Hi, film crews keep asking us for low tracking shots beside runners, horses and cars, in places where nobody can lay track. I want a radio-controlled buggy with a stabilised camera head on it that pans, rolls and tilts. Rental houses would buy it, about 20 a year. Parts and shop time should stay under €20,000, not counting the camera package.

That package weighs up to 6.8 kg ready to shoot: a 2/3-inch broadcast camera about 120 mm wide, and a zoom whose hood reaches 300 mm ahead of the mount. The camera's base has two 3/8-16 sockets 45 mm apart, the optical axis is 78 mm above the base, and there's a V-lock battery plate at the back. Lens support has to follow the usual 15 mm rods, 60 mm apart and 85 mm below the axis. Focus, zoom and iris are driven remotely through the lens's own toothed rings, module 0.8. I'd like the lens 550 to 700 mm off the ground. Pan must go round and round without ever unwinding. Tilt needs at least 40° down and 50° up, roll 40° each way, and all three should reach 90°/s. The camera has to stay on while the buggy's packs are changed.

It'll run on tarmac, gravel and damp grass, in light rain, at up to 50 km/h. It must pull away on a 15° bank, stand with 45 mm clear underneath, and turn round in a 3.5 m lane. With the camera on, level and facing forward, it has to fit a van bay 1,100 long, 650 wide and 850 mm high. Two people lift it in, so keep it under 35 kg. If the radio drops out it must stop by itself and stay put on that bank, and anyone standing next to it must be able to kill it by hand.

## Design

**What the shots ask of the machine**

1. **Loads.** I work with 26 kg ready to run, to which the bumper adds 0.7 kg, or 3%. A 15° bank pulls back with 26 × 9.81 × sin 15° = 66 N. At 50 km/h a tyre of 95 mm radius turns at about 1,400 rpm. I put the centre of mass at about 350 mm, an estimate to be checked. With a 490 mm track the buggy then tips at 245/350 = 0.7 g, so steering is limited to 0.4 g.

**Getting drive to the grass**

2. **Four driven wheels, one motor.** On damp grass (friction about 0.4) four wheels grip with about 98 N. Rear drive alone, with about half the weight, gives 49 N and fails the bank. Four hub motors would each need 2.5 N m at 1,400 rpm, or 365 W, plus four controllers, and would hang their mass below the springs. One sealed 2,400 W motor drives three differentials.

3. **Ratio.** 58/17 × 43/13 = 11.3. The wheels get 10 N m rated and 20 N m peak. The bank needs 66 N × 0.095 m = 6.3 N m, plus rolling drag.

4. **Gearboxes.** The cases are sintered nylon, which needs no tooling for 40 gearboxes a year. Nylon alone would let the bevel mesh open, so an aluminium block and two doweled cheeks hold all the gear bearings. Shims set the backlash.

5. **Chassis.** A 4 mm plate of 7075 is bent up 9° at the nose, which also leans the kingpins back 9°. I expect it to sag about 3 mm at rest and 8 mm in a bump, still to be measured. Each centre shaft therefore has a universal joint at one end and slides in a cup at the other. The hood reaches about 145 mm past the front tyres and would strike a runner first. A second 4 mm plate under the nose therefore carries a foam pad, 400 mm wide, about 50 mm past the hood. The pad clears the foot of a 15° bank by about 20 mm.

6. **Suspension and steering.** Each corner has a wide lower arm, an upper link and a coil-over shock. A stroke of 17 mm each way gives about 54 mm in all at the wheel. The springs, 6.6 N/mm in front and 3.8 behind, carry about 26 kg at ride height, and threaded collars trim them. The servo's 3.4 N m peak gives 3.4/0.038 = 89 N at the rack and 3.8 N m at the kingpins. Two standing tyres need about 3 N m by my estimate.

**Holding the camera still**

7. **Direct drive.** A geared motor would be smaller, but 0.1° of backlash moves the aim by 17 mm at 10 m. Frameless motors of 2.5 N m rated and 8 N m peak have no gears. I estimate 0.5 kg m² about pan, so reaching 100°/s in 0.25 s takes 3.5 N m. A payload 10 mm out of balance costs only 0.7 N m on roll or tilt.

8. **One drive, three times.** Pan, roll and tilt share housing, shield, shaft, bearings, encoder and driver board. That makes 60 sets a year instead of three designs of 20, which serves the price. Two 7905 angular-contact bearings sit 43.5 mm apart. On roll, about 11 kg hangs 282 mm ahead, which loads the rear bearing with about 700 N.

9. **An arm from behind.** At 60° up the back of the electronics box under the camera swings to about 210 mm straight below the tilt axis, where a post from below would be in its way. A curved arm rises behind the camera instead. The tilt axis is 339 mm above the pan drum's top.

10. **Arm by sand casting.** A carbon moulding would be lighter, but it needs a mould and hours of lay-up for each arm. At 20 a year and this price I choose a hollow A356 casting with 3.2 mm walls and one core. Turned inserts, bonded and then pinned or screwed, give it accurate seats.

11. **Fork in three pieces.** One piece would need a billet of 268 × 343 × 112 mm, or 28 kg. A beam and two legs come from about 4 kg of bar and plate. The drive leg takes all side load. The idler bearing floats, with 1.5 and 2 mm gaps beside its leg for the fork's bending.

12. **Balance.** The camera plate slides 46 mm for tilt, on a cross slide that moves 12 mm for roll. The cradle hangs 15 mm off the roll axis to offset the tilt drive. Thumb screws lock both axes for loading.

13. **Vibration.** Four wire-rope isolators, rated 120 N each, carry a head of about 15 kg, or 37 N each. Whether that steadies the shot on gravel is still to be worked out from their stiffness, then tested.

**Power that survives endless pan and a lost radio**

14. Two 22.2 V packs have a 60 A fuse each. A slip ring in the pan shaft gives eleven 2 A ways to each pole, 22 A behind a 20 A fuse, and two ways for data. One thin harness then runs through the arm, the hollow shafts and the left fork leg. The camera has its own V-lock battery, which also balances the lens.

15. If the radio drops, the controller brakes; 5 s later a relay cuts the power. A spring brake then gives 0.9 × 11.3 = 10 N m, or 107 N at the tyres. A red button behind the rear tower does the same at once.

**How it is made**

- Laser-cut: chassis plate, bumper plate, deck, head plate, towers, radio tray.
- Sand-cast: the arm behind the camera.
- Milled aluminium: lower arms, knuckles, carriers, fork, cradle, control box.
- Turned: drive housings, pan drum, shock parts, and steel shafts hardened where the joints run.
- Sintered nylon: gearbox cases, rims, guards, body and drive covers, battery trays.
- Bought: bevel sets, differentials, motors, bearings, tyres, bumper pad, servo, isolators, slip ring, lens motors.

**Order of assembly and service**

1. Rear gearbox, centre drive with both shafts, then front gearbox, whose four screws also hold the bumper.
2. Arms, hubs, links, shocks, anti-roll bars.
3. End walls, steering, electrics, deck, guards, cover, wheels.
4. Pan base and arm, then the roll drive.
5. Fork beam, drive leg with cradle, idler leg.
6. Camera package; balance tilt, then roll.

To change packs, undo the cover's four screws, the straps and the plugs.

**Check against the brief**

- Payload 6.8 kg: enough torque by the sums above; to be tested in motion.
- Camera, rod and lens-ring interfaces: met. Screws 45 mm apart, axis 78 mm above the base, 15 mm rods 60 mm apart and 85 mm below the axis, gears of module 0.8.
- Lens height: met, 621 mm against 550 to 700.
- Pan endless, tilt 45° down and 60° up, roll 45° each way: met, against 40°, 50° and 40°.
- 90°/s: designed for 100°/s; to be tested.
- Camera live during a pack change: met. At the fused 12 V × 6.3 A = 76 W its own 155 Wh last two hours.
- 50 km/h: geared for 64 km/h; to be tested.
- 15° bank: torque met, 20 N m peak against 6.3 N m plus drag; grip to be tested.
- Clearance, standing: met against 45 mm, with 55 mm under the plate, or 52 mm with its expected sag, and about 53 mm under the lower kingpin screws.
- Turning: met on paper against 3.5 m; to be driven with the friction plates in. The tyres need about 3.1 m. The bumper's corners pass 1,305 mm beside the turning centre and 904 mm ahead of it, so they need 2 × √(1,305² + 904²), or about 3.2 m.
- Van bay: met, about 1,000 × 565 × 750 mm with the bumper, against 1,100 × 650 × 850 mm.
- Mass: 26.7 kg planned with the bumper, against 35 kg. The cast arm and milled fork may push it past 30 kg, and the four changes below add to that, so it must be weighed.
- Stopping and holding: not yet met. The brake's 107 N beats 66 N only while all four wheels grip, and nose down on damp grass the lightly loaded rear ones can slip; the radio sequence is to be tested.
- Stopping by hand: the red button cuts traction, steering and head; to be tested.
- Light rain: to be tested.
- €20,000: not costed, which must be done before release. The shared drive, the casting, the three-piece fork and tool-free nylon serve it.

**Trade-offs I accept, but for four that must change**

- The bumper softens a nudge, not a hit. At 5 km/h the buggy carries 26 J, which 25 mm of crushed foam would take with about 1,000 N; at 50 km/h it carries a hundred times as much. The plate's 4 mm edge stands 40 mm behind the pad's face, at shin height, and a hit could drive it through the foam. This stays open: the edge needs a broad, blunt nose, and the pad must then be tried on a dummy leg before the buggy runs beside people. With the camera turned aside, the hood still reaches about 110 mm past the tyres, with no pad there; how fast and how near people it may run must be asked of the buyer. The bumper may show in low wide shots.
- The differentials are open, so with one wheel lifted or slipping the others lose most of their drive and of the brake's hold. The buggy could then roll down a bank, so all three need preloaded friction plates, their torque still to be worked out, and, as these load the steering, a stronger servo: this one has only 3.8 − 3 = 0.8 N m to spare at a standstill.
- The wheel joints run open to grit, which gravel throws up, so they need rubber boots.
- Pan has no brake and swings free without power. The head could strike whoever lifts the buggy or presses the button, so pan needs a spring-applied brake, sized for the head's pull in a full stop, where 107 N slows the buggy against the bank's 66 N.
- Height and pan have no balance slides.
- Roll and tilt must take their current peaks in turn.
- Running time is not worked out.

**What comes next**

1. Work out and draw these four changes, the friction plates with their servo, the pan brake, the bumper's blunt nose and the joint boots, which the model that follows still lacks.
2. Hold its release until all four are in, the cost is worked out and the brake holds with a wheel lifted, and nose down on damp grass.

design.py (build123d, millimetres) builds the pieces and their assembly, and ends with product, the parts list, where each made piece names the folder of its shop programs. Its other words: bodies: what moves as one, the first standing still; joins: how the copies of a body hold; joints: a tree, each at 0 in the pose drawn; stops: copies that meet at the end of a range; loops: pins that close a linkage; couples: gears, screws, belts and cables; rolls: how it runs on the floor; springs: their two ends; cables: drawn only; order: each copy with the way it comes from, and how far; show: about six seconds of the product at work; along: threaded on before the wire is fixed; yearly: how many are made in a year; spec: the ratings, loads, sizes and flows of such a product; drives: what moves each axis; tools: tool points with their payload. Part 1 of 5:

FILE: design.py
"""Remote camera rover: a four-wheel-drive buggy that carries a direct-drive pan, roll and tilt head."""
import functools
from collections import defaultdict
from contextlib import contextmanager
from math import acos, atan2, cos, degrees, dist, hypot, pi, radians, sin, sqrt, tan

from build123d import *


# ---- Car. Its nose points to -y, its left side to +x.
WHEELBASE, TRACK = 610, 490
TYRE_R, TYRE_W, TREAD_PITCHES = 95, 75, 28
BEAD_R, RIM_W, WHEEL_HEX = 58.5, 62, 24
PLATE_TOP, PLATE_T, PLATE_NECK, PLATE_LIP, KICK, KICK_R = 59, 4, 36, 54, 9, 20
DECK_Z, DECK_T = 134, 4
DECK_POSTS = [(s * 72, y) for s in (1, -1) for y in (-178, -82)]
GUARD_TOP, GUARD_SCREWS = 138, [(93, y) for y in (-120, 0, 120)]
COVER_FRONT, COVER_SCREWS = -46, [(s * 103, y) for s in (1, -1) for y in (-34, 34)]
WALL_Y, WALL_FEET = (188.3, 190.3), [(s * 13, 195) for s in (1, -1)]
BATTERY, BATTERY_AT, TRAY_FLOOR = (46, 140, 50), (58, 106), 11
TRAY_SCREWS, STRAPS_Y = [(0, -55), (0, 55)], (-32, 32)
ESC_AT, ESC_SCREWS = (60, -42), [(-18, -20), (18, 20)]
CONTACTOR_AT, CONTACTOR_SCREWS = (59, 12), [(-23.15, 0), (23.15, 0)]
REGULATOR_AT, RECEIVER_AT, FLANGE_SCREWS = (-74, -48), (-69, 8), [(0, -12), (0, 12)]
GEAR_GUARD_FEET = [(-30, 5), (24, 5)]

# ---- Axle frame: origin between the inner hinge pins, y toward the car's middle, z square to the plate.
FLOOR = -13
BUMPER_Z, BUMPER_EDGE, BUMPER_PAD = (FLOOR - PLATE_T - 4, FLOOR - PLATE_T), (185, -250), (200, -290, -220)  # the pad ends 50 past the lens hood
PIN_X, ARM_L, ARM_T, ARM_CHAMFER, ARM_RIB = 40, 157, 16, 0.8, 7
GEARBOX_X, GEARBOX_Y, DIFF_Z = 30, 41, 18
GEARBOX_FEET = [(s * 12, y) for s in (1, -1) for y in (-33, 33)]
CAP_SCREWS, EAR_SCREWS, STAY_SCREWS = ([(s * x, z) for s in (1, -1)] for x, z in ((23, 46), (25, 64.5), (26, 83)))
EAR_FEET = [(s * 27, 39) for s in (1, -1)]
BRACE_T, BRACE_SCREWS = 9, [(22, 0), (-22, 0)]
TOWER_T, SHOCK_TOP, SHOCK_X, SHOCK_Y = 5, (105, 135), 143, -25
LINK_IN, LINK_OUT, LINK_Y = (51, 54), (179, 56), 10
KING_X, FRONT_HUB_Z, REAR_HUB_Z, HUB_HALF = 203, 13, 23, 35
KNUCKLE_HALF, CARRIER_R, STEER_BALL = 26, 37.8, (-11, 42, 23)  # the kingpins' heads stand 0.2 clear of the carrier
HUB_BEARINGS, HUB_SEAT, HEX_X, HEX_PIN_X, RIM_WEB, SPIGOT_D = (11, 26), 27.98, (33, 55), 44, 6, 19
BAR_D, BAR_Z, BAR_CLAMP_X, BAR_CLAMP_PITCH, BAR_R = 4, 27, 19, 12, 10
BAR_LINK = (78, 16)
BAR_PATH = [(-BAR_LINK[0], 26), (-BAR_LINK[0], -12), (-32, -GEARBOX_Y), (32, -GEARBOX_Y), (BAR_LINK[0], -12), (BAR_LINK[0], 26)]
BAR_RISE = 3
ROD_END_L, BALL_W = 26, 10
SHOCK_STROKE, PISTON_T, SPRING_T, SPRING_BORE = 17, (47, 53), (33, 117), 32
ROD_LEAD_IN, RECESS_LEAD_IN = 1.5, 0.7  # lengths of the 18 and 20 degree cones that the rod seal passes, to ISO 3601-2
COILS = {"front": (4, 8.5, 104), "rear": (3.5, 9, 103)}  # wire, active coils and free length: 6.6 and 3.8 N/mm, still seated at full droop
FRONT_STAY_FEET, REAR_STAY_FEET = [(s * 14, -254) for s in (1, -1)], [(s * 26, 204) for s in (1, -1)]

# ---- Driveline and steering
SPUR_TEETH, PINION_TEETH, SPUR_MODULE, SPUR_BACKLASH, MOTOR_ANGLE = 58, 17, 1, 0.08, 160
CROWN_TEETH, BEVEL_TEETH, BEVEL_MODULE = 43, 13, 1.25
DIFF_BEARING, DIFF_BOLT_R, PINION_BEARINGS, PINION_BEARING_W, SHIM = 22, 13.5, (29, 41), 6, 0.2
MOUNT_SEAT, PINION_SEAT = 23.98, 21.98  # press fits for 6802 and 6900 bearings, each shut in between two shoulders
BLOCK_BACK, BLOCK_H, CHEEK_T, CHEEK_SCREW, CHEEK_DOWELS = 39, 26, 6, (34, 0), [(34, -9), (34, 9)]
CUP_AT, CUP_L, CUP_HUB, OUTPUT_BALL, BALL_D, PIN_SLOT, SLOT_DEPTH, BARREL_D = 28.5, 28, 10, 49, 14, 3.2, 15, 8
FORK_DEPTH, STUB_MOUTH, STUB_END, STUB_BORE = 5.5, 17.8, 76, (8, 37)  # the universal joint bends 39 degrees; full lock at full droop asks 38
HUB_PIN = (0, 5)  # a 3 mm pin shears at 30 N m; a cup carries 5 at most
COUPLING_L, COUPLING_BALL, CENTRE_PLUNGE = 22, 17.5, 3  # as the chassis flexes, each centre shaft swivels in its coupling and plunges in its cup
MOUNT_T, MOUNT_TOP, MOUNT_SCREW_X = 8, 38, 14
TRACTION_L, BRAKE_L, BRAKE_BOLT_R = 85, 20, 20
STOP_BOARD, STOP_BOARD_AT, STOP_SPACER_L, STOP_BOARD_HOLES = (96, 72), (-14, -4), 6, [(x, y) for x in (-43, 43) for y in (-31, 31)]
STOP_PLUGS = {"supply": (2, 21), "pan": (35, -0.5), "upper": (35, -16.5), "button": (28, 21.5), "regulator": (-33.5, 18), "radio": (-39, 3), "coil": (39, 16), "brake": (-39, -12)}
FUSE_BOX, FUSE_BOX_Y, FUSE_BOX_SCREWS = (56, 72, 24), 124, [(x, y) for x in (-20, 20) for y in (-41, 41)]
PANEL_Y, PANEL_T, SWITCHES = -43, 4, {"Stop button": (-10, 63), "Main switch": (17, 63)}  # in the rear axle's frame
CRANK_X, CRANK_L, HORN_L, SERVO_Y, SERVO_SWING = 30, 38, 28, -160, 30  # the inner wheel turns 35 degrees, the outer 25
RACK_T, LINK_SHOULDER = 3.8, 4
SERVO_LUGS = [(x, y) for x in (-8, 8) for y in (-21, 55)]
SERVO_FEET = [(0, -22), (0, 56)]

# ---- Head. The pan frame stands on the floor under the pan axis; the roll and tilt frames lie on the tilt axis.
PAN_Y, PAN_Z, PAN_POSE, ROLL_POSE = -160, 250, 20, -2
TILT_Y, TILT_Z, ROLL_CANT = -50, 589, 9
DRUM_R, DRUM_Z, DRUM_BOLT_R, HEAD_PLATE_T = 63, 168, 60, 5
ISOLATORS, ISOLATOR_PITCH = [(s * x, y) for s in (1, -1) for x, y in ((72, -90), (90, 90))], 28
POD_SCREWS_Z, DRUM_FLUTES, FLUTE_SCREW_Z, GRIP_BARS = (208, 230), (30, 150, 210, 240, 300, 330), -22, (0, 90, 270)
POD_HOLE = (-50, 18)
ARM_HALF, ARM_WALL, ARM_EDGE, ARM_HEAD, ARM_DRAFT = 54, 3.2, 6, (34, 76), 1.1
FOOT_BORE, HEAD_BORE, BOND_GAP, FOOT_TOP, HEAD_LIP = 116, 101, 0.1, 12, (97, -36.5)
FOOT_CROWN, FOOT_SLOPE, ACCESS_D = 299, 16, 8  # the foot's top over the pan axis, and the plugged holes through which its screws are reached
FOOT_PINS, FOOT_PIN_Z, HEAD_SCREWS, HEAD_SCREW_Z = (0, 90), 7.5, (30, 90, 150), -53.5
ROLL_AT, TILT_AT = 282, 78
FORK_X, LEG_T, FORK_H, BEAM_Y, LAP = 134, 22, 32, (261, 287), (17, 10)
LAP_SCREWS, LAP_DOWEL, LAP_RELIEF = [(120.5, -8), (120.5, 8)], (125, 0), 0.3
LEG_EDGE, LEG_WALL, LEG_SEAM, DRUM_SCREWS = 4, 2, (13, 15.2, 0.4), [(0, -26), (0, 26)]
LEG_COVER_SCREWS = [(y, 0) for y in (64, 150, 236)]

# ---- One drive for all three head axes: z = 0 is its front face, the output points to +z
MOTOR_R, STATOR_D, MOTOR_L, SHIELD_Z, WEB_T = 48, 85, 47, -51, 5
FLANGE_Z, FLANGE_R, FLANGE_BOLT_R, MOTOR_BOLT_R = 8, 28, 22, 45.25
SHAFT_D, SHAFT_BORE, FRONT_BEARING_Z, REAR_BEARING_Z, FLANGE_DOWEL = 25, 18, -9, -52.5, (-FLANGE_BOLT_R, 0)
HEAD_SEAT, HEAD_BEARING_W, IDLER_SEAT = 41.98, 9, 19.02  # two 7905 bearings back to back, and a 6800 whose outer ring floats
IDLER_CAP_GAP, TRUNNION_GAP = 1.5, 2  # either side of the idler leg, so that the cradle floats clear of it as the fork flexes sideways
HOUSING_R, BOSS_Z, LUG_R, LUG_H, LUG_GAPS = 44.8, -12, 32, 5, [(-26, 100), (116, 244), (290, 314)]
STOP_R, ROLL_LOCK, TILT_LOCK_R = 37, 324, 40  # the buffer runs in the second gap, and meets a lug 54.7 degrees from the middle of its range
ROLL_LOCK_D, TILT_LOCK_D = 4, 6  # the tilt lock reaches across the shaft's flange, and holds the motor's peak torque
ROLL_SWING, TILT_RANGE = 45, (-45, 60)
DRIVER_R, DRIVER_HOLE, DRIVER_BOLT_R, SPACER_L, BOARD_T = 39, 20, 34, 12, 1.6
SLIP_RING_BOLT_R, FEED_HOLE = 13, (17, 42)
DRIVER_PLUGS = {"motor": (3, -32), "pod": (33, 2), "bus in": (2.7, 26), "bus out": (29, 18)}
POWER_IN, POWER_OUT = (15, 112), (34, 55)  # radius and angle: the inlet looks outward, the outlet at the hollow shaft
PLUG_PEGS = [(-2.82, -32)]  # the peg of the motor's Micro-Fit 3.0 header

# ---- Cradle frame: on the tilt axis, BALANCE to the right of the roll axis so that the camera offsets the tilt drive.
BALANCE, CRADLE_HALF, SIDE_T = 15, 85, 8
SIDE_SCREWS, TRUNNION_BOLT_R = [(84, -64), (65, -70), (44, -63)], 10
EDGE_SCREW = (SIDE_T / 2, -26)
SIDE_DOWELS = [(27, -68), (75, -70)]
PAYLOAD_AT = (7, 4.5)  # where the cross slide and the camera plate stand when roll and tilt are balanced
CROSS_Z, CROSS_Y, DOVETAIL_H, JAW_SCREWS = -65, (-2, 92), 4.5, [(-25, -69), (25, -69)]
PLATE_HALF, PLATE_BACK, RAIL_X, RAIL_Y, RAIL_LIP_Y, LEAD_IN = 36, 120, 52, (-4, 85), 7, 3
GIB_ROOM, GIB_HOOK, GIB_PLAY = 8, 6.8, 0.2  # heights under the lock rail's lip and its hook, and the gib's play under the lip
BASE_Z, CAMERA_Z, LENS_Z = (-76, -58), -46, 32
BOX_Y, BOX_Z, LID_T, LID_FLOOR, LID_HOLE = (20, 186), -104, 8, 1.5, (60, 40)
BOX_SCREWS = [(x, y) for x in (-71, 71) for y in (36, 55)]
LID_SCREWS = [(x, y) for x in (-80, 80) for y in (25, 70, 164)]
MAIN_BOARD, MAIN_BOARD_Y, MAIN_BOARD_HOLES = (110, 80), 105, [(x, y) for x in (-50, 50) for y in (-35, 35)]
MAIN_PLUGS = {"supply": (-38, 27), "bus": (-24, 31), "converter in": (-36, -27), "converter out": (-20, -25.5), "focus": (-2, -31), "zoom": (17, -31), "iris": (36, -31), "camera": (36, 25.5)}
SOCKETS_X, REAR_SOCKET_X, SOCKET_Z, SOCKET_SEAT, BLANKS_X = (-64, -42, -20), -64, -92, 8.93, (2, 24)
RAIL_SCREWS, STOP_KNOBS = [(47, y) for y in (16, 64)], [(-34, -71), (34, -71)]
SLIDE_LOCKS, ROD_CLAMP_SCREWS, CLAMP_SCREW_X, SLIT, HOOD_RING_R = [(9, -54), (76, -54)], [(-14, -52), (14, -52)], 41, 1.5, 54
HARNESS_HOLE = (42, 170)
CAMERA_SCREWS_Y, CAMERA_SCREW_L, CAMERA_SOCKET = (40, 85), 11, 7  # the screws stand 5 out of the plate, as ISO 1222 has it
CONVERTER_SCREWS = [(x, y) for x in (-24, 44) for y in (36, 153)]
ROD_D, ROD_X, ROD_Z, ROD_Y, ROD_L = 15, 30, LENS_Z - 85, -44, 250  # 15 mm lightweight support: rods at 60 mm centres, 85 below the optical axis
ROD_BORE = 13
CAMERA_BACK, PACK, PACK_Z = 172, (107, 71, 73), 21
BRIDGE_Y, BRACKET_Y, MOTOR_ROD, MOTOR_ROD_L = -282, -138, (-53, -12), 114
SADDLE_SCREWS = [(-21, -21.5), (21, -21.5)]
RING_TEETH, LENS_PINION_TEETH, LENS_MODULE, LENS_MOTOR_ANGLE = 88, 48, 0.8, 195
LENS_GEARS = {"iris": -155, "zoom": -187, "focus": -219}
LENS_SWING = {"iris": 45, "zoom": 50, "focus": 150}
PLUG_X, PLUG_Y, CAMERA_HALF, CAMERA_TOP = -78, -13, 58, 98
TOP_SCREWS, RADIO_SCREWS = [(14, 28), (14, 52), (-25, 40), (-25, 64)], [(48, 12), (48, 42)]
VIDEO_ANTENNA, CONTROL_ANTENNA, ACCESSORY_KNOB = (-68, 26), Pos(40, 28, 118) * Rot(-35, 0, 0), (87, 117)

TAP_DRILL = {3: 2.5, 4: 3.3, 5: 4.2}  # nylon pieces are sintered with their holes at core size, and tapped after
EDGE_BREAK = 0.3  # milled round the chassis plate and the fork's legs, which are too long to tumble
PLUG_L = 22  # a lying plug with its mate, from the pads
DOWEL_FITS, DRIVE_PIN_FIT, STOP_PIN_FIT = (3.98, 4.02), 3, 7.98  # holes for ground pins

# ---- Worked out from the sizes above
WAY = {"x": Vector(1, 0, 0), "y": Vector(0, 1, 0), "z": Vector(0, 0, 1)}
WAY |= {"-" + name: -way for name, way in WAY.items()}
SKETCH_PLANE = {"x": Plane.YZ, "y": Plane.XZ, "z": Plane.XY}
FRONT = Pos(0, -WHEELBASE / 2, TYRE_R) * Rot(-KICK, 0, 0) * Pos(0, 0, -FRONT_HUB_Z)
REAR = Pos(0, WHEELBASE / 2, TYRE_R - REAR_HUB_Z) * Rot(0, 0, 180)
CENTRE_Z = PLATE_TOP - FLOOR + DIFF_Z
PINION_NOSE = PINION_BEARINGS[1] + PINION_BEARING_W
INPUT_BALL = ((FRONT * Pos(0, 0, DIFF_Z)).position.Z - CENTRE_Z) / sin(radians(KICK)) + CENTRE_PLUNGE
KICK_AT = ((FRONT * Pos(0, 0, FLOOR)).position.Z - PLATE_TOP) / sin(radians(KICK))
KICK_Y = (FRONT * Pos(0, KICK_AT, FLOOR)).position.Y
CENTRE_SPAN = (FRONT * Pos(0, INPUT_BALL, DIFF_Z)).position - Vector(0, -CUP_AT - COUPLING_BALL, CENTRE_Z)
CENTRE_SHAFT_L, CENTRE_DROP = CENTRE_SPAN.length, degrees(atan2(-CENTRE_SPAN.Z, -CENTRE_SPAN.Y))
WHEEL_SHAFT_L = hypot(KING_X - OUTPUT_BALL, DIFF_Z - FRONT_HUB_Z)
SHOCK_L = dist(SHOCK_TOP, (SHOCK_X, 0))
RACK_BALL = (FRONT * Pos(47, 56, FRONT_HUB_Z + STEER_BALL[2])).position
RACK_Z, CRANK_Y = RACK_BALL.Z + BALL_W / 2, RACK_BALL.Y + CRANK_L
CRANK_Z = RACK_Z + RACK_T + 0.1
TIE_ROD_L = ((FRONT * Pos(KING_X, 0, FRONT_HUB_Z) * Pos(STEER_BALL)).position - RACK_BALL).length
GEAR_CENTRES = SPUR_MODULE * (SPUR_TEETH + PINION_TEETH) / 2
LENS_CENTRES = LENS_MODULE * (RING_TEETH + LENS_PINION_TEETH) / 2
LENS_PINION = LENS_CENTRES * cos(radians(LENS_MOTOR_ANGLE)), LENS_Z + LENS_CENTRES * sin(radians(LENS_MOTOR_ANGLE))
BAR_EYE = BAR_Z + (BAR_LINK[1] + GEARBOX_Y) * tan(radians(BAR_RISE))
HINGE_X = PIN_X + ARM_L - KING_X
ISOLATOR_H = DRUM_Z - HEAD_PLATE_T - DECK_Z - DECK_T
TILT_STOP = STOP_R * sin(radians(sum(TILT_RANGE) / 2 + ROLL_CANT)), -STOP_R * cos(radians(sum(TILT_RANGE) / 2 + ROLL_CANT))
PAN = Pos(0, PAN_Y, 0) * Rot(0, 0, PAN_POSE)
CANT = Pos(0, TILT_Y, TILT_Z) * Rot(ROLL_CANT, 0, 0)
ROLL_SEAT = CANT * Pos(0, ROLL_AT, 0) * Rot(90, 0, 0)
ROLL = PAN * CANT * Rot(0, ROLL_POSE, 0)
CRADLE = ROLL * Rot(-ROLL_CANT, 0, 0) * Pos(-BALANCE, 0, 0)


# ================================================================ Sketches and features
# A sketch across z is drawn in (x, y), one across y in (x, z), one across x in (y, z).

def polar(r, angle):
    return r * cos(radians(angle)), r * sin(radians(angle))


def ring_of(count, r, start=0):
    return [polar(r, start + 360 * k / count) for k in range(count)]


def shifted(points, u, v):
    return [(a + u, b + v) for a, b in points]


def both_sides(points):
    return [*points, *[(-u, *rest) for u, *rest in reversed(points)]]


def outline(*corners):
    """A polygon of corners (u, v), or (u, v, radius) where it is rounded."""
    face = Face(Wire.make_polygon([corner[:2] for corner in corners]))
    for u, v, radius in (corner for corner in corners if len(corner) == 3 and corner[2]):
        face = face.fillet_2d(radius, [min(face.vertices(), key=lambda vertex: hypot(vertex.X - u, vertex.Y - v))])
    return face


def symmetric(*corners):
    return outline(*both_sides(corners))


def rect(u0, u1, v0, v1, r=0):
    return outline((u0, v0, r), (u1, v0, r), (u1, v1, r), (u0, v1, r))


def discs(d, centres=((0, 0),)):
    with BuildSketch(mode=Mode.PRIVATE) as sketch:
        with Locations(*centres):
            Circle(d / 2)
    return sketch.sketch


def slot(a, b, width):
    with BuildSketch(mode=Mode.PRIVATE) as sketch:
        SlotCenterPoint(((a[0] + b[0]) / 2, (a[1] + b[1]) / 2), b, width)
    return sketch.sketch


def hexagon(flats):
    return outline(*ring_of(6, flats / sqrt(3)))


def pad(sketch, axis, a, b, mode=Mode.ADD):
    """Extrudes a sketch along an axis from a to b."""
    return extrude(sketch.moved(Pos(WAY[axis] * min(a, b)) * SKETCH_PLANE[axis].location), abs(b - a), dir=WAY[axis], mode=mode)


def cut(sketch, axis, a, b):
    pad(sketch, axis, a, b, Mode.SUBTRACT)


def trim(sketch, axis):
    """Keeps what lies inside a sketch, seen along an axis."""
    pad(sketch, axis, -800, 800, Mode.INTERSECT)


def turn(profile, axis="z", centres=((0, 0),), mode=Mode.ADD):
    """Revolves a profile of (radius, place along the axis) about each centre."""
    body = revolve(outline(*profile).moved(Plane.XZ.location), Axis.Z, mode=Mode.PRIVATE)
    places = [Plane(SKETCH_PLANE[axis].from_local_coords(centre), z_dir=WAY[axis]).location for centre in centres]
    return add([body.moved(place) for place in places], mode=mode)


def holes(d, centres, axis, a, b, sink=0):
    """Holes from a to b; sink is the diameter of a 90 degree countersink at a."""
    mouth = [(sink / 2, a), (d / 2, a + (sink - d) / 2 * (1 if b > a else -1))] if sink else [(d / 2, a)]
    turn([(0, a), *mouth, (d / 2, b), (0, b)], axis, centres, Mode.SUBTRACT)


def dowel_holes(centres, axis, a, b, tight=False):
    """Reamed holes that a dowel is pressed into, or that slip over it."""
    holes(DOWEL_FITS[not tight], centres, axis, a, b)


def radial_holes(d, angles, z, a, b, frame=Location()):
    drill = pad(discs(d, [(0, z)]), "x", a, b, Mode.PRIVATE)
    add([drill.moved(frame * Rot(0, 0, angle)) for angle in angles], mode=Mode.SUBTRACT)


def tube(outer, inner, a, b):
    turn([(inner / 2, a), (outer / 2, a), (outer / 2, b), (inner / 2, b)])


def pattern(solid, count, mode=Mode.ADD):
    add([solid.rotate(Axis.Z, 360 * k / count, transform=True) for k in range(count)], mode=mode)


def half_tooth(module, teeth, r, backlash):
    """Half the angle of a 20 degree involute tooth at radius r, in degrees."""
    pitch = module * teeth / 2
    involute = lambda angle: tan(angle) - angle
    roll = acos(min(1, pitch * cos(radians(20)) / r))
    return degrees((pi * module / 2 - backlash) / (2 * pitch) + involute(radians(20)) - involute(roll))


def gear_outline(module, teeth, backlash):
    """An involute spur gear with a tooth on +x."""
    pitch = module * teeth / 2
    root, tip = pitch - 1.25 * module, pitch + module
    foot = max(root, pitch * cos(radians(20)))
    edges = []
    for k in range(teeth):
        flank = lambda r, side, n=k: polar(r, 360 * n / teeth + side * half_tooth(module, teeth, r, backlash))
        for side in (-1, 1):
            edges.append(Edge.make_three_point_arc(flank(foot, side), flank(pitch, side), flank(tip, side)))
            if foot > root:
                edges.append(Edge.make_line(flank(root, side), flank(foot, side)))
        edges += [Edge.make_line(flank(tip, -1), flank(tip, 1)), Edge.make_line(flank(root, 1), flank(root, -1, k + 1))]
    return Face(Wire(edges))


def bevel_gear(module, teeth, mate, width, bore, back):
    """A straight bevel gear with its apex at the origin, its back at z = -back and a tooth on +x."""
    cone, length = atan2(teeth, mate), module * hypot(teeth, mate) / 2
    virtual, inner = teeth / cos(cone), 1 - width / length
    spot = lambda h, f=1: (f * (length * sin(cone) + h * cos(cone)), f * (h * sin(cone) - length * cos(cone)))
    heel, toe = spot(-1.25 * module), spot(-1.25 * module, inner)
    turn([(bore / 2, -back), (heel[0], -back), heel, toe, (bore / 2, toe[1])])
    heights = [h * module for h in (-1.4, -0.3, 0.3, 0.85)]
    radii = [module * virtual / 2 + h for h in heights]
    flank = [(r * sin(radians(half_tooth(module, virtual, r, 0.12 * module))), h) for r, h in zip(radii, heights)]
    sections = [Wire.make_polygon([(spot(h, f)[0], f * w, spot(h, f)[1]) for w, h in both_sides(flank)]) for f in (0.98, inner + 0.02)]
    pattern(Solid.make_loft(sections, ruled=True), teeth)


def at(x, y, z, way="z", spin=0):
    """A place whose z axis points along way."""
    turned = {"z": Rot(0, 0, 0), "-z": Rot(0, 180, 0), "x": Rot(0, 90, 0), "-x": Rot(0, -90, 0), "y": Rot(-90, 0, 0), "-y": Rot(90, 0, 0)}
    return Pos(x, y, z) * turned[way] * Rot(0, 0, spin)


# ================================================================ Chassis

def chassis_half():
    """The left half of the plate's outline, from the bend to the tail."""
    return [(PLATE_NECK, KICK_Y + KICK_R * tan(radians(KICK / 2))), (PLATE_NECK, -228, 6), (78, -194, 10), (100, -170, 20), (100, 170, 20), (78, 192, 10), (PLATE_NECK, 232, 15),
            (PLATE_NECK, WHEELBASE / 2 + PLATE_LIP, 4)]


def wall_screws():
    return [(x, s * y) for x, y in WALL_FEET for s in (1, -1)]


def chassis_holes():
    """Countersunk holes in the flat part of the plate, by screw size."""
    mount_y = DIFF_BEARING + MOUNT_T / 2
    m4 = [*both_sides(GUARD_SCREWS), *both_sides(shifted(TRAY_SCREWS, *BATTERY_AT)), *both_sides([(MOUNT_SCREW_X, -mount_y), (MOUNT_SCREW_X, mount_y), (CRANK_X, CRANK_Y)]),
          *shifted(SERVO_FEET, CRANK_X, SERVO_Y), *shifted(ESC_SCREWS, *ESC_AT), *shifted(CONTACTOR_SCREWS, *CONTACTOR_AT), *shifted(FLANGE_SCREWS, *REGULATOR_AT),
          *shifted(FLANGE_SCREWS, *RECEIVER_AT), *GEAR_GUARD_FEET, *REAR_STAY_FEET, *wall_screws()]
    return {4: m4, 5: [*DECK_POSTS, *shifted(GEARBOX_FEET, 0, WHEELBASE / 2)]}


def make_chassis_plate():
    tangent, bend_y = KICK_R * tan(radians(KICK / 2)), chassis_half()[0][1]
    with BuildPart() as nose:
        pad(symmetric((PLATE_NECK, -PLATE_LIP, 4), (PLATE_NECK, KICK_AT - tangent)), "z", FLOOR - PLATE_T, FLOOR)
        holes(5.5, GEARBOX_FEET, "z", FLOOR - PLATE_T, FLOOR)  # the screws' heads sit in the bumper plate
    with BuildPart() as part:
        pad(symmetric(*chassis_half()), "z", PLATE_TOP - PLATE_T, PLATE_TOP)
        revolve(part.faces().sort_by(Axis.Y)[0], Axis((0, bend_y, PLATE_TOP + KICK_R), (-1, 0, 0)), KICK)
        add(nose.part.moved(FRONT))
        for size, centres in chassis_holes().items():
            holes(size + 0.5, centres, "z", PLATE_TOP - PLATE_T, PLATE_TOP, sink=2.24 * size)
    return part.part


def make_bumper_plate():  # lies under the plate's nose, in the front axle's frame
    x, front = BUMPER_EDGE
    with BuildPart() as part:
        pad(symmetric((x, front, 12), (x, front + 25, 8), (PLATE_NECK, -140, 20), (PLATE_NECK, GEARBOX_Y, 4)), "z", *BUMPER_Z)
        holes(5.5, GEARBOX_FEET, "z", *BUMPER_Z, sink=11.2)
    return part.part


def make_bumper_pad():  # its slot is bonded over the bumper plate's front edge
    half, front, back = BUMPER_PAD
    x, edge = BUMPER_EDGE
    with BuildPart() as part:
        pad(symmetric((half, back, 8), (half, front, 30)), "z", -33, 37)
        cut(rect(-x, x, edge, back + 10), "z", *BUMPER_Z)
    return part.part


def make_side_guard():
    with BuildPart() as room:
        pad(outline((60, PLATE_TOP), (87, PLATE_TOP), (87, PLATE_TOP + 3), (98.3, PLATE_TOP + 3), (109.4, GUARD_TOP - 3), (98, GUARD_TOP - 3), (98, GUARD_TOP), (60, GUARD_TOP)), "y", -188, 188)
        trim(outline((60, -186), (77, -186), (98, -169), (110, -110), (110, 110), (98, 169), (77, 186), (60, 186)), "z")
    with BuildPart() as part:
        pad(outline((66, PLATE_TOP), (100, PLATE_TOP), (112, GUARD_TOP), (66, GUARD_TOP)), "y", -188, 188)
        trim(outline((66, -188), (78, -188), (100, -170), (112.2, -110), (112.2, 110), (100, 170), (78, 188), (66, 188)), "z")
        add(room.part, mode=Mode.SUBTRACT)
        cut(rect(60, 85, DECK_Z - 0.5, GUARD_TOP), "y", -188, 188)  # the deck passes over the end walls
        pad(discs(12, GUARD_SCREWS), "z", PLATE_TOP, PLATE_TOP + 10)
        pad(discs(10.4, COVER_SCREWS[:2]), "z", GUARD_TOP - 10, GUARD_TOP)
        holes(TAP_DRILL[4], GUARD_SCREWS, "z", PLATE_TOP, PLATE_TOP + 10)
        holes(TAP_DRILL[4], COVER_SCREWS[:2], "z", GUARD_TOP, GUARD_TOP - 10)
    return part.part


def make_body_cover():
    def level(inset, z):
        return symmetric((112 - inset, COVER_FRONT + inset / 2), (112 - inset, 108), (100 - inset, 170 - inset / 1.5), (78 - inset / 1.2, 188 - inset)).moved(Pos(0, 0, GUARD_TOP + z))
    with BuildPart() as part:
        loft([level(0, 0), level(0, 3), level(22, 22), level(50, 27)], ruled=True)
        loft([level(3, 0), level(3, 2.5), level(23, 19.8), level(50, 24.8)], ruled=True, mode=Mode.SUBTRACT)
        pad(discs(14, COVER_SCREWS), "z", GUARD_TOP, GUARD_TOP + 13)
        holes(9, COVER_SCREWS, "z", GUARD_TOP + 20, GUARD_TOP + 3)
        holes(4.5, COVER_SCREWS, "z", GUARD_TOP, GUARD_TOP + 3)
        cut(rect(56, 69, GUARD_TOP - 3, GUARD_TOP + 6.2, 2.5), "y", COVER_FRONT, COVER_FRONT + 8)  # for the head's two leads
    return part.part


def end_wall(top, notch):
    """Closes an end of the bay against what the wheels throw up; it drops over the centre shaft."""
    with BuildPart() as part:
        pad(rect(-76, 76, PLATE_TOP, top), "y", *WALL_Y)
        pad(discs(11, WALL_FEET), "z", PLATE_TOP, PLATE_TOP + 20)
        cut(slot((0, 0), (0, CENTRE_Z), 10), "y", *WALL_Y)
        cut(notch, "y", *WALL_Y)
        holes(TAP_DRILL[4], WALL_FEET, "z", PLATE_TOP, PLATE_TOP + 20)
    return part.part


def make_front_wall():  # notched for the drag link
    return end_wall(DECK_Z - 0.5, rect(-67, -43, RACK_Z - 7, DECK_Z + 5, 3))


def make_rear_wall():  # notched for the stop button's lead
    return end_wall(GUARD_TOP + 3, slot((31, 132), (31, 150), 6))


def make_deck():
    with BuildPart() as part:
        pad(symmetric((22, -262, 4), (26, -222, 8), (48, -226, 8), (66, -271, 3), (78, -271, 3), (84, -226, 10), (84, -112, 10), (96, -94, 6), (96, -48, 3)), "z", 0, DECK_T)
        holes(5.5, DECK_POSTS, "z", 0, DECK_T)
        holes(4.5, [*isolator_screws(), *both_sides([(CRANK_X, CRANK_Y)])], "z", 0, DECK_T)
        holes(4, FRONT_STAY_FEET, "z", 0, DECK_T)
        cut(symmetric((36, -196, 10), (64, -164, 10), (64, -60, 10)), "z", 0, DECK_T)
        cut(rect(-13, 13, -244, -208, 6), "z", 0, DECK_T)
    return part.part


def isolator_screws():
    return [(x, PAN_Y + y + side * ISOLATOR_PITCH / 2) for x, y in ISOLATORS for side in (-1, 1)]


def make_deck_post():
    length = DECK_Z - PLATE_TOP
    with BuildPart() as part:
        turn([(0, 0), (5.5, 0), (6, 0.5), (6, length - 0.5), (5.5, length), (0, length)])
        holes(5, [(0, 0)], "z", 0, 16)
        holes(5, [(0, 0)], "z", length, length - 16)
    return part.part


def make_front_stay():  # ties the front tower to the deck
    side = lambda y, z: tuple((FRONT * Pos(0, y, z)).position)[1:]
    top = DECK_Z + DECK_T
    with BuildPart() as screws:
        pad(discs(TAP_DRILL[4], STAY_SCREWS), "y", 17, 40)
    with BuildPart() as part:
        pad(outline(side(17, 64), side(17, 90), side(29, 90), side(29, 70), (-261, top + 6), (-246, top + 6), (-246, top), (-276, top)), "x", -32, 32)
        add(screws.part.moved(FRONT), mode=Mode.SUBTRACT)
        holes(4.5, FRONT_STAY_FEET, "z", top, top + 6)
    return part.part


def make_rear_stay():  # ties the rear tower to the plate
    foot = WHEELBASE / 2 - REAR_STAY_FEET[0][1]
    with BuildPart() as part:
        pad(outline((17, 74), (17, 90), (36, 90, 6), (foot + 8, 8, 6), (foot + 8, FLOOR), (foot - 8, FLOOR), (foot - 8, 6, 6), (32, 74, 6)), "x", -32, 32)
        cut(rect(-20, 20, -30, 36, 10), "y", 0, 120)
        cut(rect(-20, 20, 46, 72, 8), "y", 0, 120)
        holes(TAP_DRILL[4], STAY_SCREWS, "y", 17, 33)
        holes(TAP_DRILL[4], [(x, foot) for x, _ in REAR_STAY_FEET], "z", FLOOR, FLOOR + 14)
    return part.part


def make_battery_tray():
    w, l = BATTERY[0] / 2 + 0.3, BATTERY[1] / 2 + 0.3
    with BuildPart() as part:
        pad(rect(-w - 2, w + 2, -l - 2, l + 2, 2), "z", 0, 24)
        cut(rect(-w, w, -l, l), "z", TRAY_FLOOR, 24)
        cut(rect(-20, 20, -47, 47, 6), "z", 0, TRAY_FLOOR)
        for x, y in both_sides([(14, -59), (14, 59)]):
            cut(rect(x - 6, x + 6, y - 8, y + 8, 3), "z", 0, TRAY_FLOOR)
        for y in STRAPS_Y:
            cut(rect(y - 10.5, y + 10.5, 0, 3), "x", -30, 30)
        holes(TAP_DRILL[4], TRAY_SCREWS, "z", 0, TRAY_FLOOR)
    return part.part


# ================================================================ Gearboxes and driveline

def cheek_outline(play=0):
    r, h, back = 15 + play, BLOCK_H / 2 + play, BLOCK_BACK
    return outline((-15, -r, 14.5), (4, -r), (PINION_BEARINGS[0], -h), (back, -h), (back, h), (PINION_BEARINGS[0], h), (4, r), (-15, r, 14.5))


def gearbox_room():
    """The room for the gear set, which the cap clamps against the back of the case."""
    play, wide = 0.2, DIFF_BEARING + CHEEK_T
    side = [(28.5, 17), (22.5, 19.5), (15, DIFF_BEARING), (10.5, DIFF_BEARING), (10.5, 32), (0, 32)]
    turn([*[(r, -x) for r, x in reversed(side)], *side], "x", [(0, DIFF_Z)], Mode.SUBTRACT)
    cut(cheek_outline(play).moved(Pos(0, DIFF_Z)), "x", -wide - play, wide + play)
    holes(BLOCK_H, [(0, DIFF_Z)], "y", 0, GEARBOX_Y)


@functools.cache
def gearbox_shell():
    """Case and cap as one, before they are split on the differential's axis. Liquid gasket seals the split."""
    drum = [(32, 18), (25, 23), (17.5, 24), (17.5, GEARBOX_X), (0, GEARBOX_X)]
    with BuildPart() as part:
        turn([*[(r, -x) for r, x in reversed(drum)], *drum], "x", [(0, DIFF_Z)])
        pad(rect(-GEARBOX_X, GEARBOX_X, -GEARBOX_Y, GEARBOX_Y, 2), "z", FLOOR, 8)
        pad(rect(-GEARBOX_X, GEARBOX_X, 0, GEARBOX_Y, 2), "z", 8, DIFF_Z + 17)
        cut(rect(-40, 40, -40, 40), "z", FLOOR - 5, FLOOR)
        for (x, z), foot in zip(CAP_SCREWS, EAR_FEET):
            pad(slot((x / 2, z - 10), (x, z), 13), "y", -18, 17)
            pad(slot((foot[0], foot[1] - 6), foot, 6), "y", 0, 17)
        holes(TAP_DRILL[5], GEARBOX_FEET, "z", FLOOR, FLOOR + 16)
        for side in (-1, 1):
            holes(TAP_DRILL[5], BRACE_SCREWS, "y", side * GEARBOX_Y, side * (GEARBOX_Y - 16))
    return part.part


def make_gearbox_case():
    with BuildPart() as part:
        add(gearbox_shell())
        trim(rect(-50, 50, 0, 50), "z")
        pad(symmetric((29, 50), (32, 58), (32, 90, 6)), "y", TOWER_T, 17)
        gearbox_room()
        holes(TAP_DRILL[4], CAP_SCREWS + EAR_SCREWS, "y", 0, 17)
        holes(TAP_DRILL[3], EAR_FEET, "y", 0, 10)
        holes(4.5, STAY_SCREWS, "y", 0, 17)
    return part.part


def make_pinion_block():  # with its two doweled cheeks it holds crown wheel and pinion in bored seats
    (inner, outer), half = PINION_BEARINGS, DIFF_BEARING
    with BuildPart() as part:
        pad(rect(-half, half, -BLOCK_H / 2, BLOCK_H / 2), "y", inner, BLOCK_BACK)
        pad(discs(BLOCK_H - 0.4), "y", BLOCK_BACK, PINION_NOSE)
        holes(19.5, [(0, 0)], "y", inner, outer)
        holes(PINION_SEAT, [(0, 0)], "y", inner, inner + PINION_BEARING_W, sink=22.6)
        holes(PINION_SEAT, [(0, 0)], "y", PINION_NOSE, outer, sink=22.6)
        for s in (1, -1):
            holes(4, [CHEEK_SCREW], "x", s * half, s * (half - 8.5))
            dowel_holes(CHEEK_DOWELS, "x", s * half, s * (half - 6), tight=True)
    return part.part


def make_gearbox_cheek():
    with BuildPart() as part:
        pad(cheek_outline(), "x", 0, CHEEK_T)
        holes(MOUNT_SEAT, [(0, 0)], "x", 0, 5, sink=24.6)
        holes(21, [(0, 0)], "x", 0, CHEEK_T)
        holes(4.5, [CHEEK_SCREW], "x", CHEEK_T, 0, sink=8.96)
        dowel_holes(CHEEK_DOWELS, "x", 0, CHEEK_T)
    return part.part


def make_gearbox_cap():
    with BuildPart() as part:
        add(gearbox_shell())
        trim(rect(-50, 50, -50, 0), "z")
        for s in (1, -1):
            pad(outline((s * 14, 48), (s * 21, 70.5, 4), (s * 31, 70.5, 5), (s * 31, 34, 3), (s * 23, 34), (s * 23, 48)), "y", -5, 0)
            clamp = [(s * BAR_CLAMP_X, BAR_Z + side * BAR_CLAMP_PITCH / 2) for side in (-1, 1)]
            pad(slot((s * BAR_CLAMP_X, 8.5), clamp[1], 10), "y", -GEARBOX_Y, -25)
            holes(TAP_DRILL[3], clamp, "y", -GEARBOX_Y, -GEARBOX_Y + 10)
        gearbox_room()
        holes(4.5, CAP_SCREWS + EAR_SCREWS, "y", -18, 0)
        holes(9, CAP_SCREWS, "y", -30, -18)
        holes(3.4, EAR_FEET, "y", -5, 0)
        holes(6.4, EAR_FEET, "y", -30, -5)
        holes(BAR_D + 0.3, [(-GEARBOX_Y, BAR_Z)], "x", -30, 30)
    return part.part


def make_tower():
    with BuildPart() as part:
        pad(symmetric((30.5, 53, 2), (30.5, 29, 2), (60, 39, 7), (61, 62, 22), (94, 113, 20), (113, 127, 8), (112, 144, 8), (56, 133, 150)), "y", 0, TOWER_T)
        cut(symmetric((21, 92, 16), (55, 109, 7), (52, 121.5, 7)), "y", 0, TOWER_T)
        holes(4.5, EAR_SCREWS + STAY_SCREWS + both_sides([LINK_IN]), "y", 0, TOWER_T)
        holes(5.5, both_sides([SHOCK_TOP]), "y", 0, TOWER_T)
    return part.part


def make_pin_brace():  # the dip passes the pinion's nose
    pins = both_sides([(PIN_X, 0)])
    with BuildPart() as part:
        pad(symmetric((27, -8, 2.5), (29, FLOOR + 0.3), (37, FLOOR + 0.3, 3), (50.5, -6, 6), (50.5, 9.5, 9), (15, 9.5, 6), (7, 4.5, 6)), "z", 0, BRACE_T - 2)
        pad(discs(13, pins + BRACE_SCREWS), "z", 0, BRACE_T)
        pad(slot((-9, -1.5), (9, -1.5), 4), "z", 0, BRACE_T - 1)
        holes(6, pins, "z", 0, 4.5, sink=6.6)
        holes(5.5, BRACE_SCREWS, "z", 0, BRACE_T)
    return part.part


def make_drive_cup():  # a shaft's ball slides in its bore, and the ball's pin in its two slots
    with BuildPart() as part:
        turn([(4, 0), (6.3, 0), (6.3, 0.5), (8, 0.5), (8, CUP_HUB - 2.5), (10, CUP_HUB - 0.5), (10, CUP_L - 0.5), (9.5, CUP_L), (4, CUP_L)])
        holes(BALL_D + 0.2, [(0, 0)], "z", CUP_L, CUP_HUB)
        cut(rect(-PIN_SLOT / 2, PIN_SLOT / 2, CUP_L - SLOT_DEPTH, CUP_L), "y", -12, 12)
        holes(3, [HUB_PIN], "y", -8, 8)
    return part.part


def make_shaft_coupling():  # the bell of a centre shaft's universal joint
    with BuildPart() as part:
        turn([(4, 0), (7.5, 0), (8, 0.5), (8, CUP_HUB - 2.5), (10, CUP_HUB - 0.5), (10, COUPLING_L - 0.5), (9.5, COUPLING_L), (4, COUPLING_L)])
        holes(BALL_D + 0.2, [(0, 0)], "z", COUPLING_L, CUP_HUB)
        holes(DRIVE_PIN_FIT, [(0, COUPLING_BALL)], "x", -11, 11)
        holes(3, [HUB_PIN], "y", -8, 8)
    return part.part


def ball_shaft(profile, balls):
    """A shaft with a ball at each of these places, cut flat at its tip; the last is reamed for a drive pin."""
    turn(profile)
    with Locations(*[(0, 0, z) for z in balls]):
        Sphere(BALL_D / 2)
    fillet([e for e in edges().filter_by(GeomType.CIRCLE) if abs(e.radius - 3.5) < 0.01 and min(abs(e.arc_center.Z - z) for z in balls) < 10], 2)
    trim(rect(-8, 8, -6.5, balls[-1] + 5), "y")
    holes(DRIVE_PIN_FIT, [(0, balls[-1])], "y", -8, 8)


def jointed_shaft(length):
    """The ball at z = 0 is the fork of a universal joint."""
    with BuildPart() as part:
        ball_shaft([(0, 0), (3.5, 0), (3.5, 18), (4, 24), (4, length - 24), (3.5, length - 18), (3.5, length), (0, length)], [0, length])
        holes(BARREL_D, [(0, 0)], "y", -8, 8)
        cut(rect(-PIN_SLOT / 2, PIN_SLOT / 2, -8, FORK_DEPTH), "x", -8, 8)
    return part.part


def make_wheel_shaft():
    return jointed_shaft(WHEEL_SHAFT_L)


def make_joint_barrel():  # the cross of the universal joint
    r = BARREL_D / 2 - 0.05
    with BuildPart() as part:
        turn([(0, -5.8), (r - 0.4, -5.8), (r, -5.4), (r, 5.4), (r - 0.4, 5.8), (0, 5.8)])
        holes(3.1, [(0, 0)], "x", -5, 5)
    return part.part


def make_centre_shaft():
    return jointed_shaft(CENTRE_SHAFT_L)


def make_spur_gear():
    with BuildPart() as part:
        pad(gear_outline(SPUR_MODULE, SPUR_TEETH, SPUR_BACKLASH), "z", -21, -11)
        holes(34.05, [(0, 0)], "z", -11, -15, sink=35)
        holes(18, [(0, 0)], "z", -21, -15)
        holes(6, ring_of(10, 21.8, 9), "z", -21, -11)
        holes(3.4, ring_of(4, DIFF_BOLT_R, 45), "z", -21, -15, sink=6.72)
    return part.part


def make_motor_pinion():
    with BuildPart() as part:
        pad(gear_outline(SPUR_MODULE, PINION_TEETH, SPUR_BACKLASH), "z", 0, 11)
        pad(discs(14), "z", 11, 19)
        holes(5, [(0, 0)], "z", 0, 19)
        holes(4, [(0, 15)], "y", 7, 0)
    return part.part


def centre_mount(sketch):
    """A bearing plate of the centre differential; z = 0 faces the differential."""
    foot, screws = PLATE_TOP - CENTRE_Z, both_sides([(MOUNT_SCREW_X, MOUNT_T / 2)])
    pad(sketch, "z", 0, MOUNT_T)
    holes(MOUNT_SEAT, [(0, 0)], "z", 0, 5, sink=24.6)
    holes(21, [(0, 0)], "z", 0, MOUNT_T)
    holes(4, screws, "y", foot, foot + 12)
    holes(4, screws, "y", MOUNT_TOP, MOUNT_TOP - 12)


def motor_screws():
    return shifted(ring_of(2, 15, MOTOR_ANGLE + 90), *polar(GEAR_CENTRES, MOTOR_ANGLE))


def make_motor_mount():
    foot = PLATE_TOP - CENTRE_Z
    with BuildPart() as part:
        centre_mount(outline((21, foot), (21, MOUNT_TOP, 3), (-58, MOUNT_TOP, 20), (-58, -4, 14), (-30, foot)))
        holes(14, [polar(GEAR_CENTRES, MOTOR_ANGLE)], "z", 0, MOUNT_T)
        holes(4.5, motor_screws(), "z", 0, MOUNT_T, sink=8.96)
    return part.part


def make_centre_mount():
    with BuildPart() as part:
        centre_mount(symmetric((21, PLATE_TOP - CENTRE_Z), (21, MOUNT_TOP, 3)))
    return part.part


def make_gear_guard():  # keeps fingers, stones and leads out of spur gear and pinion
    r, x = SPUR_MODULE * SPUR_TEETH / 2 + 2.5, polar(GEAR_CENTRES, MOTOR_ANGLE)[0]
    side = lambda wall: outline((r + wall, PLATE_TOP), (r + wall, CENTRE_Z + r + wall, r), (x - 11 - wall, CENTRE_Z + r + wall, 12), (x - 11 - wall, PLATE_TOP))
    with BuildPart() as part:
        pad(side(2), "y", -DIFF_BEARING - 2.5, 1)
        cut(side(0), "y", -DIFF_BEARING - 0.5, -1)
        cut(rect(-60, 21.5, PLATE_TOP, DECK_Z), "y", -30, 0.4 - DIFF_BEARING)
        cut(slot((0, 0), (0, CENTRE_Z), 37), "y", -1, 1)
        pad(discs(11, GEAR_GUARD_FEET), "z", PLATE_TOP, PLATE_TOP + 10)
        holes(TAP_DRILL[4], GEAR_GUARD_FEET, "z", PLATE_TOP, PLATE_TOP + 10)
    return part.part


def mount_screws():
    return [(x * MOUNT_SCREW_X, y * (DIFF_BEARING + MOUNT_T / 2)) for x in (-1, 1) for y in (-1, 1)]


def make_radio_tray():  # bridges the centre mounts; carries stop board and fuse box
    with BuildPart() as part:
        pad(outline((-62, -40, 4), (34, -40, 4), (34, 170, 4), (-26, 170, 4), (-26, 32, 6), (-62, 32, 4)), "z", 0, 3)
        for window in ((-52, -22, -31, 23), (-8, 24, -19, 19), (-15, 15, 38, 98), (-14, 18, 106, 158)):
            cut(rect(*window, 6), "z", 0, 3)
        holes(4.5, mount_screws(), "z", 0, 3)
        holes(3, shifted(STOP_BOARD_HOLES, *STOP_BOARD_AT) + shifted(FUSE_BOX_SCREWS, 0, FUSE_BOX_Y), "z", 0, 3)
    return part.part


def make_switch_bracket():  # behind the rear tower, outside the sweep of the head
    back = PANEL_Y + PANEL_T
    with BuildPart() as part:
        pad(outline((0, 74), (0, 89), (-5, 89), (-5, 77.5, 1), (PANEL_Y, 77.5, 3), (PANEL_Y, 51), (back, 51), (back, 74)), "x", -32, 32)
        pad(outline((back, 53), (-26, 74), (back, 74)), "x", 2, 5)
        holes(16.2, list(SWITCHES.values()), "y", PANEL_Y, back)  # the 16 mm mounting hole of IEC 60947-5-1
        holes(4.5, STAY_SCREWS, "y", -5, 0)
    return part.part


# ================================================================ Suspension

def make_lower_arm():
    root, tip, shock = GEARBOX_Y - 0.2, HUB_HALF + 11.8, SHOCK_X - PIN_X
    half = [(-10, 29), (24, 29, 8), (24, -29, 8), (-10, -29), (-10, -root), (130, -root, 6), (142, -tip, 6), (170, -tip), (170, -HUB_HALF - 0.2), (140, -HUB_HALF - 0.2, 7)]
    with BuildPart() as part:
        pad(outline(*half, *[(x, -y, *r) for x, y, *r in reversed(half[4:])]), "z", -ARM_T / 2, ARM_T / 2)
        chamfer(part.edges().filter_by(Plane.XY), ARM_CHAMFER)
        trim(slot((0, 0), (ARM_L, 0), ARM_T), "y")
        cut(rect(shock - 14, shock + 12, SHOCK_Y - BALL_W / 2, SHOCK_Y + BALL_W / 2, 3.5), "z", -8, 8)
        for window in ([(29, -36), (84, -36), (84, -20), (29, 7)], [(45, 36), (45, 4), (82, -14), (120, 36)], [(93, -8), (120, -8), (120, -35), (135, -35), (135, 34), (125, 34)]):
            cut(outline(*[(x, y, 4.5) for x, y in window]), "z", -8, 8)
        for s in (1, -1):
            cut(outline((29, -36, 4.5), (84, -36, 4.5), (84, -8, 2), (135, -8, 4.5), (135, 36, 4.5), (29, 36, 4.5)), "z", s * ARM_T / 2, s * ARM_RIB / 2)
        holes(6.05, [(0, 0), (ARM_L, 0)], "y", -50, 50)
        holes(4.5, [(shock, 0)], "y", -root, SHOCK_Y)
        holes(4, [(shock, 0)], "y", SHOCK_Y, -6)
        holes(4.5, [(BAR_LINK[0] - PIN_X, BAR_LINK[1])], "z", -8, 8)
    return part.part


def hub_barrel():
    """The barrel for two 6902 wheel bearings, with a rib between their outer rings."""
    (inner, outer), seat = HUB_BEARINGS, HUB_SEAT / 2
    pad(discs(36), "x", 8, outer + 7)
    turn([(0, -30), (14.5, -30), (14.5, inner), (seat, inner), (seat, inner + 7), (12, inner + 7), (12, outer), (seat, outer), (seat, outer + 6.7), (seat + 0.3, outer + 7), (0, outer + 7)], "x", mode=Mode.SUBTRACT)

def make_left_knuckle():
    x, y, z = STEER_BALL
    top = z - BALL_W / 2
    with BuildPart() as part:
        pad(outline((8, -KNUCKLE_HALF), (19, -9, 10), (19, top - 7, 4.5), (y + 6, top - 7), (y + 6, top), (14, top, 4.5), (8, KNUCKLE_HALF), (-8, KNUCKLE_HALF), (-19, 9, 10), (-19, -9, 10), (-8, -KNUCKLE_HALF)), "x", x - 6, 8)
        trim(outline((8, -20), (8, 22, 6), (x + 5, y + 6, 4), (x - 6, y + 6, 5), (x - 6, y - 6, 5), (-8, 24, 7), (-8, -20)), "z")
        hub_barrel()
        holes(5, [(0, 0)], "z", -KNUCKLE_HALF, KNUCKLE_HALF)
        holes(4, [(x, y)], "z", 0, top)
    return part.part


def make_right_knuckle():
    return mirror(make_left_knuckle(), Plane.YZ)


def make_left_carrier():
    ear, pin, gap, r = (LINK_OUT[0] - KING_X, LINK_OUT[1] - FRONT_HUB_Z), -FRONT_HUB_Z, KNUCKLE_HALF + 0.1, CARRIER_R
    with BuildPart() as part:
        pad(outline((10, gap), (10, r, 3), (-20, r, 20), (-HUB_HALF, 16, 30), (-HUB_HALF, -22, 6), (-16, -r, 16), (16, -r, 16), (HUB_HALF, -22, 6), (HUB_HALF, pin + 7, 2), (25, pin + 7, 2),
                    (25, -17, 7), (14, -gap, 7), (-14, -gap, 7), (-25, -17, 7), (-25, 14, 12), (-14, gap, 7)), "x", -13, 8)
        pad(outline((-13, gap), (0, gap), (0, r), (-7, r, 6), (ear[0] + 4, ear[1] + 7, 6), (ear[0] - 7, ear[1] + 7, 6.5), (ear[0] - 7, ear[1] - 3, 6)), "y", -5, 5)
        cut(rect(14, HUB_HALF, pin, 0), "x", 4, 8)  # clears the knuckle at full lock
        holes(6.05, [(0, 0)], "z", -r, r)
        holes(5, [(HINGE_X, pin)], "y", -HUB_HALF, HUB_HALF)
        holes(4.5, [ear], "y", -5, 5)
    return part.part


def make_right_carrier():
    return mirror(make_left_carrier(), Plane.YZ)


def make_rear_hub():
    ear, pin = (LINK_OUT[0] - KING_X, LINK_OUT[1] - REAR_HUB_Z), -REAR_HUB_Z
    with BuildPart() as part:
        pad(symmetric((12, pin + 3, 9), (19, pin - 7, 2), (HUB_HALF, pin - 7, 2), (HUB_HALF, pin + 7, 2), (20, pin + 12, 8), (19, 10, 10), (9, 26, 4)), "x", -13, 8)
        pad(outline((-13, 18, 6), (-13, 13), (0, 13), (0, 26), (-5, 26, 6), (ear[0] + 4, ear[1] + 7, 6), (ear[0] - 7, ear[1] + 7, 6.5), (ear[0] - 7, ear[1] - 3, 6)), "y", -5, 5)
        hub_barrel()
        for side in (-1, 1):
            holes(5, [(HINGE_X, pin)], "y", side * HUB_HALF, side * (HUB_HALF - 14))
        holes(4.5, [ear], "y", -5, 5)
    return part.part


def turnbuckle(centres):
    """A rod with a spanner hexagon, threaded M5 into a rod end at each end."""
    half = centres / 2 - ROD_END_L + 12
    with BuildPart() as part:
        turn([(0, -half), (2, -half), (2.5, 0.5 - half), (2.5, half - 0.5), (2, half), (0, half)])
        pad(hexagon(7), "z", -5, 5)
    return part.part


def make_upper_link():
    return turnbuckle(dist(LINK_IN, LINK_OUT))


def make_tie_rod():
    return turnbuckle(TIE_ROD_L)


def make_anti_roll_bar():
    with BuildPart() as part:
        with BuildLine() as path:
            FilletPolyline(*shifted(BAR_PATH, 0, GEARBOX_Y), radius=BAR_R)
        with BuildSketch(Plane(path.wire() @ 0, z_dir=path.wire() % 0)):
            Circle(BAR_D / 2)
        sweep(path=path.wire())
    return part.part


def make_bar_clamp():
    screws, groove = [(0, -BAR_CLAMP_PITCH / 2), (0, BAR_CLAMP_PITCH / 2)], BAR_D / 2 + 0.15
    with BuildPart() as part:
        pad(slot(*screws, 10), "z", 0, 5)
        holes(3.4, screws, "z", 0, 5)
        holes(3, [(0, 0)], "z", 0, 5)
        cut(rect(-groove, groove, 0, groove), "x", -5, 5)
    return part.part


def make_bar_link():  # the bar's leg slides in the slot as the arm swings
    eye = BAR_EYE
    with BuildPart() as part:
        turn([(0, ARM_RIB / 2), (6, ARM_RIB / 2), (4, eye - 4), (0, eye - 4)])
        pad(slot((-4, eye), (4, eye), 13), "y", -3, 3)
        cut(slot((-5.5, eye), (5.5, eye), BAR_D + 0.5), "y", -5, 5)
        holes(TAP_DRILL[4], [(0, 0)], "z", ARM_RIB / 2, ARM_RIB / 2 + 17)
    return part.part


# ================================================================ Shock absorber: z runs down from the upper eye

def make_shock_cap():
    with BuildPart() as part:
        turn([(0, 8), (14, 8), (15.5, 9.5), (15.5, 21.5), (15, 22), (13, 22), (13, 14), (13.3, 14), (13.3, 11), (0, 11)])
        pad(outline((-7, 8), (-7, -7, 6.5), (7, -7, 6.5), (7, 8)), "y", -4, 4)
        holes(8, [(0, 0)], "y", -4, 4)
    return part.part


def make_shock_body():
    floor = PISTON_T[1] + SHOCK_STROKE
    with BuildPart() as part:
        turn([(10.5, 12), (12.4, 12), (13, 12.6), (13, 40), (12.2, 40.8), (12.2, 74), (7.2, 74), (7.2, 76), (8, 76), (8, 81.4), (7.4, 82), (4.95, 82), (4.7, 82 - RECESS_LEAD_IN), (4.7, 79.5),
              (3.025, 79.5), (3.025, floor), (10, floor), (10, 12.5)])
    return part.part


def make_shock_gland():
    with BuildPart() as part:
        turn([(8, 74.5), (10.5, 74.5), (10.5, 84), (9.5, 85), (3.25, 85), (3.25, 82), (8.2, 82), (8.2, 80), (8, 80)])
    return part.part


def make_shock_collar():
    with BuildPart() as part:
        turn([(13, 25), (20.5, 25), (21, 25.5), (21, SPRING_T[0]), (SPRING_BORE / 2 - 0.3, SPRING_T[0]), (SPRING_BORE / 2 - 0.3, 36), (13, 36)])
        cut(discs(9, ring_of(8, 23)), "z", 25, SPRING_T[0])
    return part.part


def make_shock_rod():  # the greased seal slides on over the polished cone, on which the spring seat then bears
    top, seat = PISTON_T[0] - 6, SHOCK_L - ROD_END_L - 3
    with BuildPart() as part:
        turn([(0, top), (1.5, top), (2, top + 0.5), (2, PISTON_T[1]), (3, PISTON_T[1]), (3, seat, 1), (2.5, seat + ROD_LEAD_IN), (2.5, seat + 14.5), (2, seat + 15), (0, seat + 15)])
    return part.part


def make_shock_piston():  # in silicone oil of 500 cSt its four holes give half the critical damping
    with BuildPart() as part:
        tube(19.9, 4.1, *PISTON_T)
        holes(1.6, ring_of(4, 7), "z", *PISTON_T)
    return part.part


def make_spring_seat():
    end = SHOCK_L - ROD_END_L
    with BuildPart() as part:
        turn([(3, end - 3), (14, end - 3), (SPRING_BORE / 2 - 0.3, end), (SPRING_BORE / 2 - 0.3, SPRING_T[1]), (20, SPRING_T[1]), (20, SPRING_T[1] + 2), (15, SPRING_T[1] + 5), (5, SPRING_T[1] + 5),
              (5, end), (2.6, end), (2.6, end - 3 + 0.8 * ROD_LEAD_IN)])
    return part.part


def coil_spring(end):
    with BuildPart() as part:
        tube(SPRING_BORE + 2 * COILS[end][0], SPRING_BORE, 0, SPRING_T[1] - SPRING_T[0])
    return part.part


def make_front_spring():
    return coil_spring("front")


def make_rear_spring():
    return coil_spring("rear")


def make_shock_stand_off():
    eye = -SHOCK_Y
    with BuildPart() as part:
        turn([(2.6, 0), (7, 0), (7, 4), (5.5, 8), (5.5, eye - 4.1), (3.97, eye - 4.1), (3.97, eye + 3.8), (3.7, eye + 4.1), (2.6, eye + 4.1)])
    return part.part
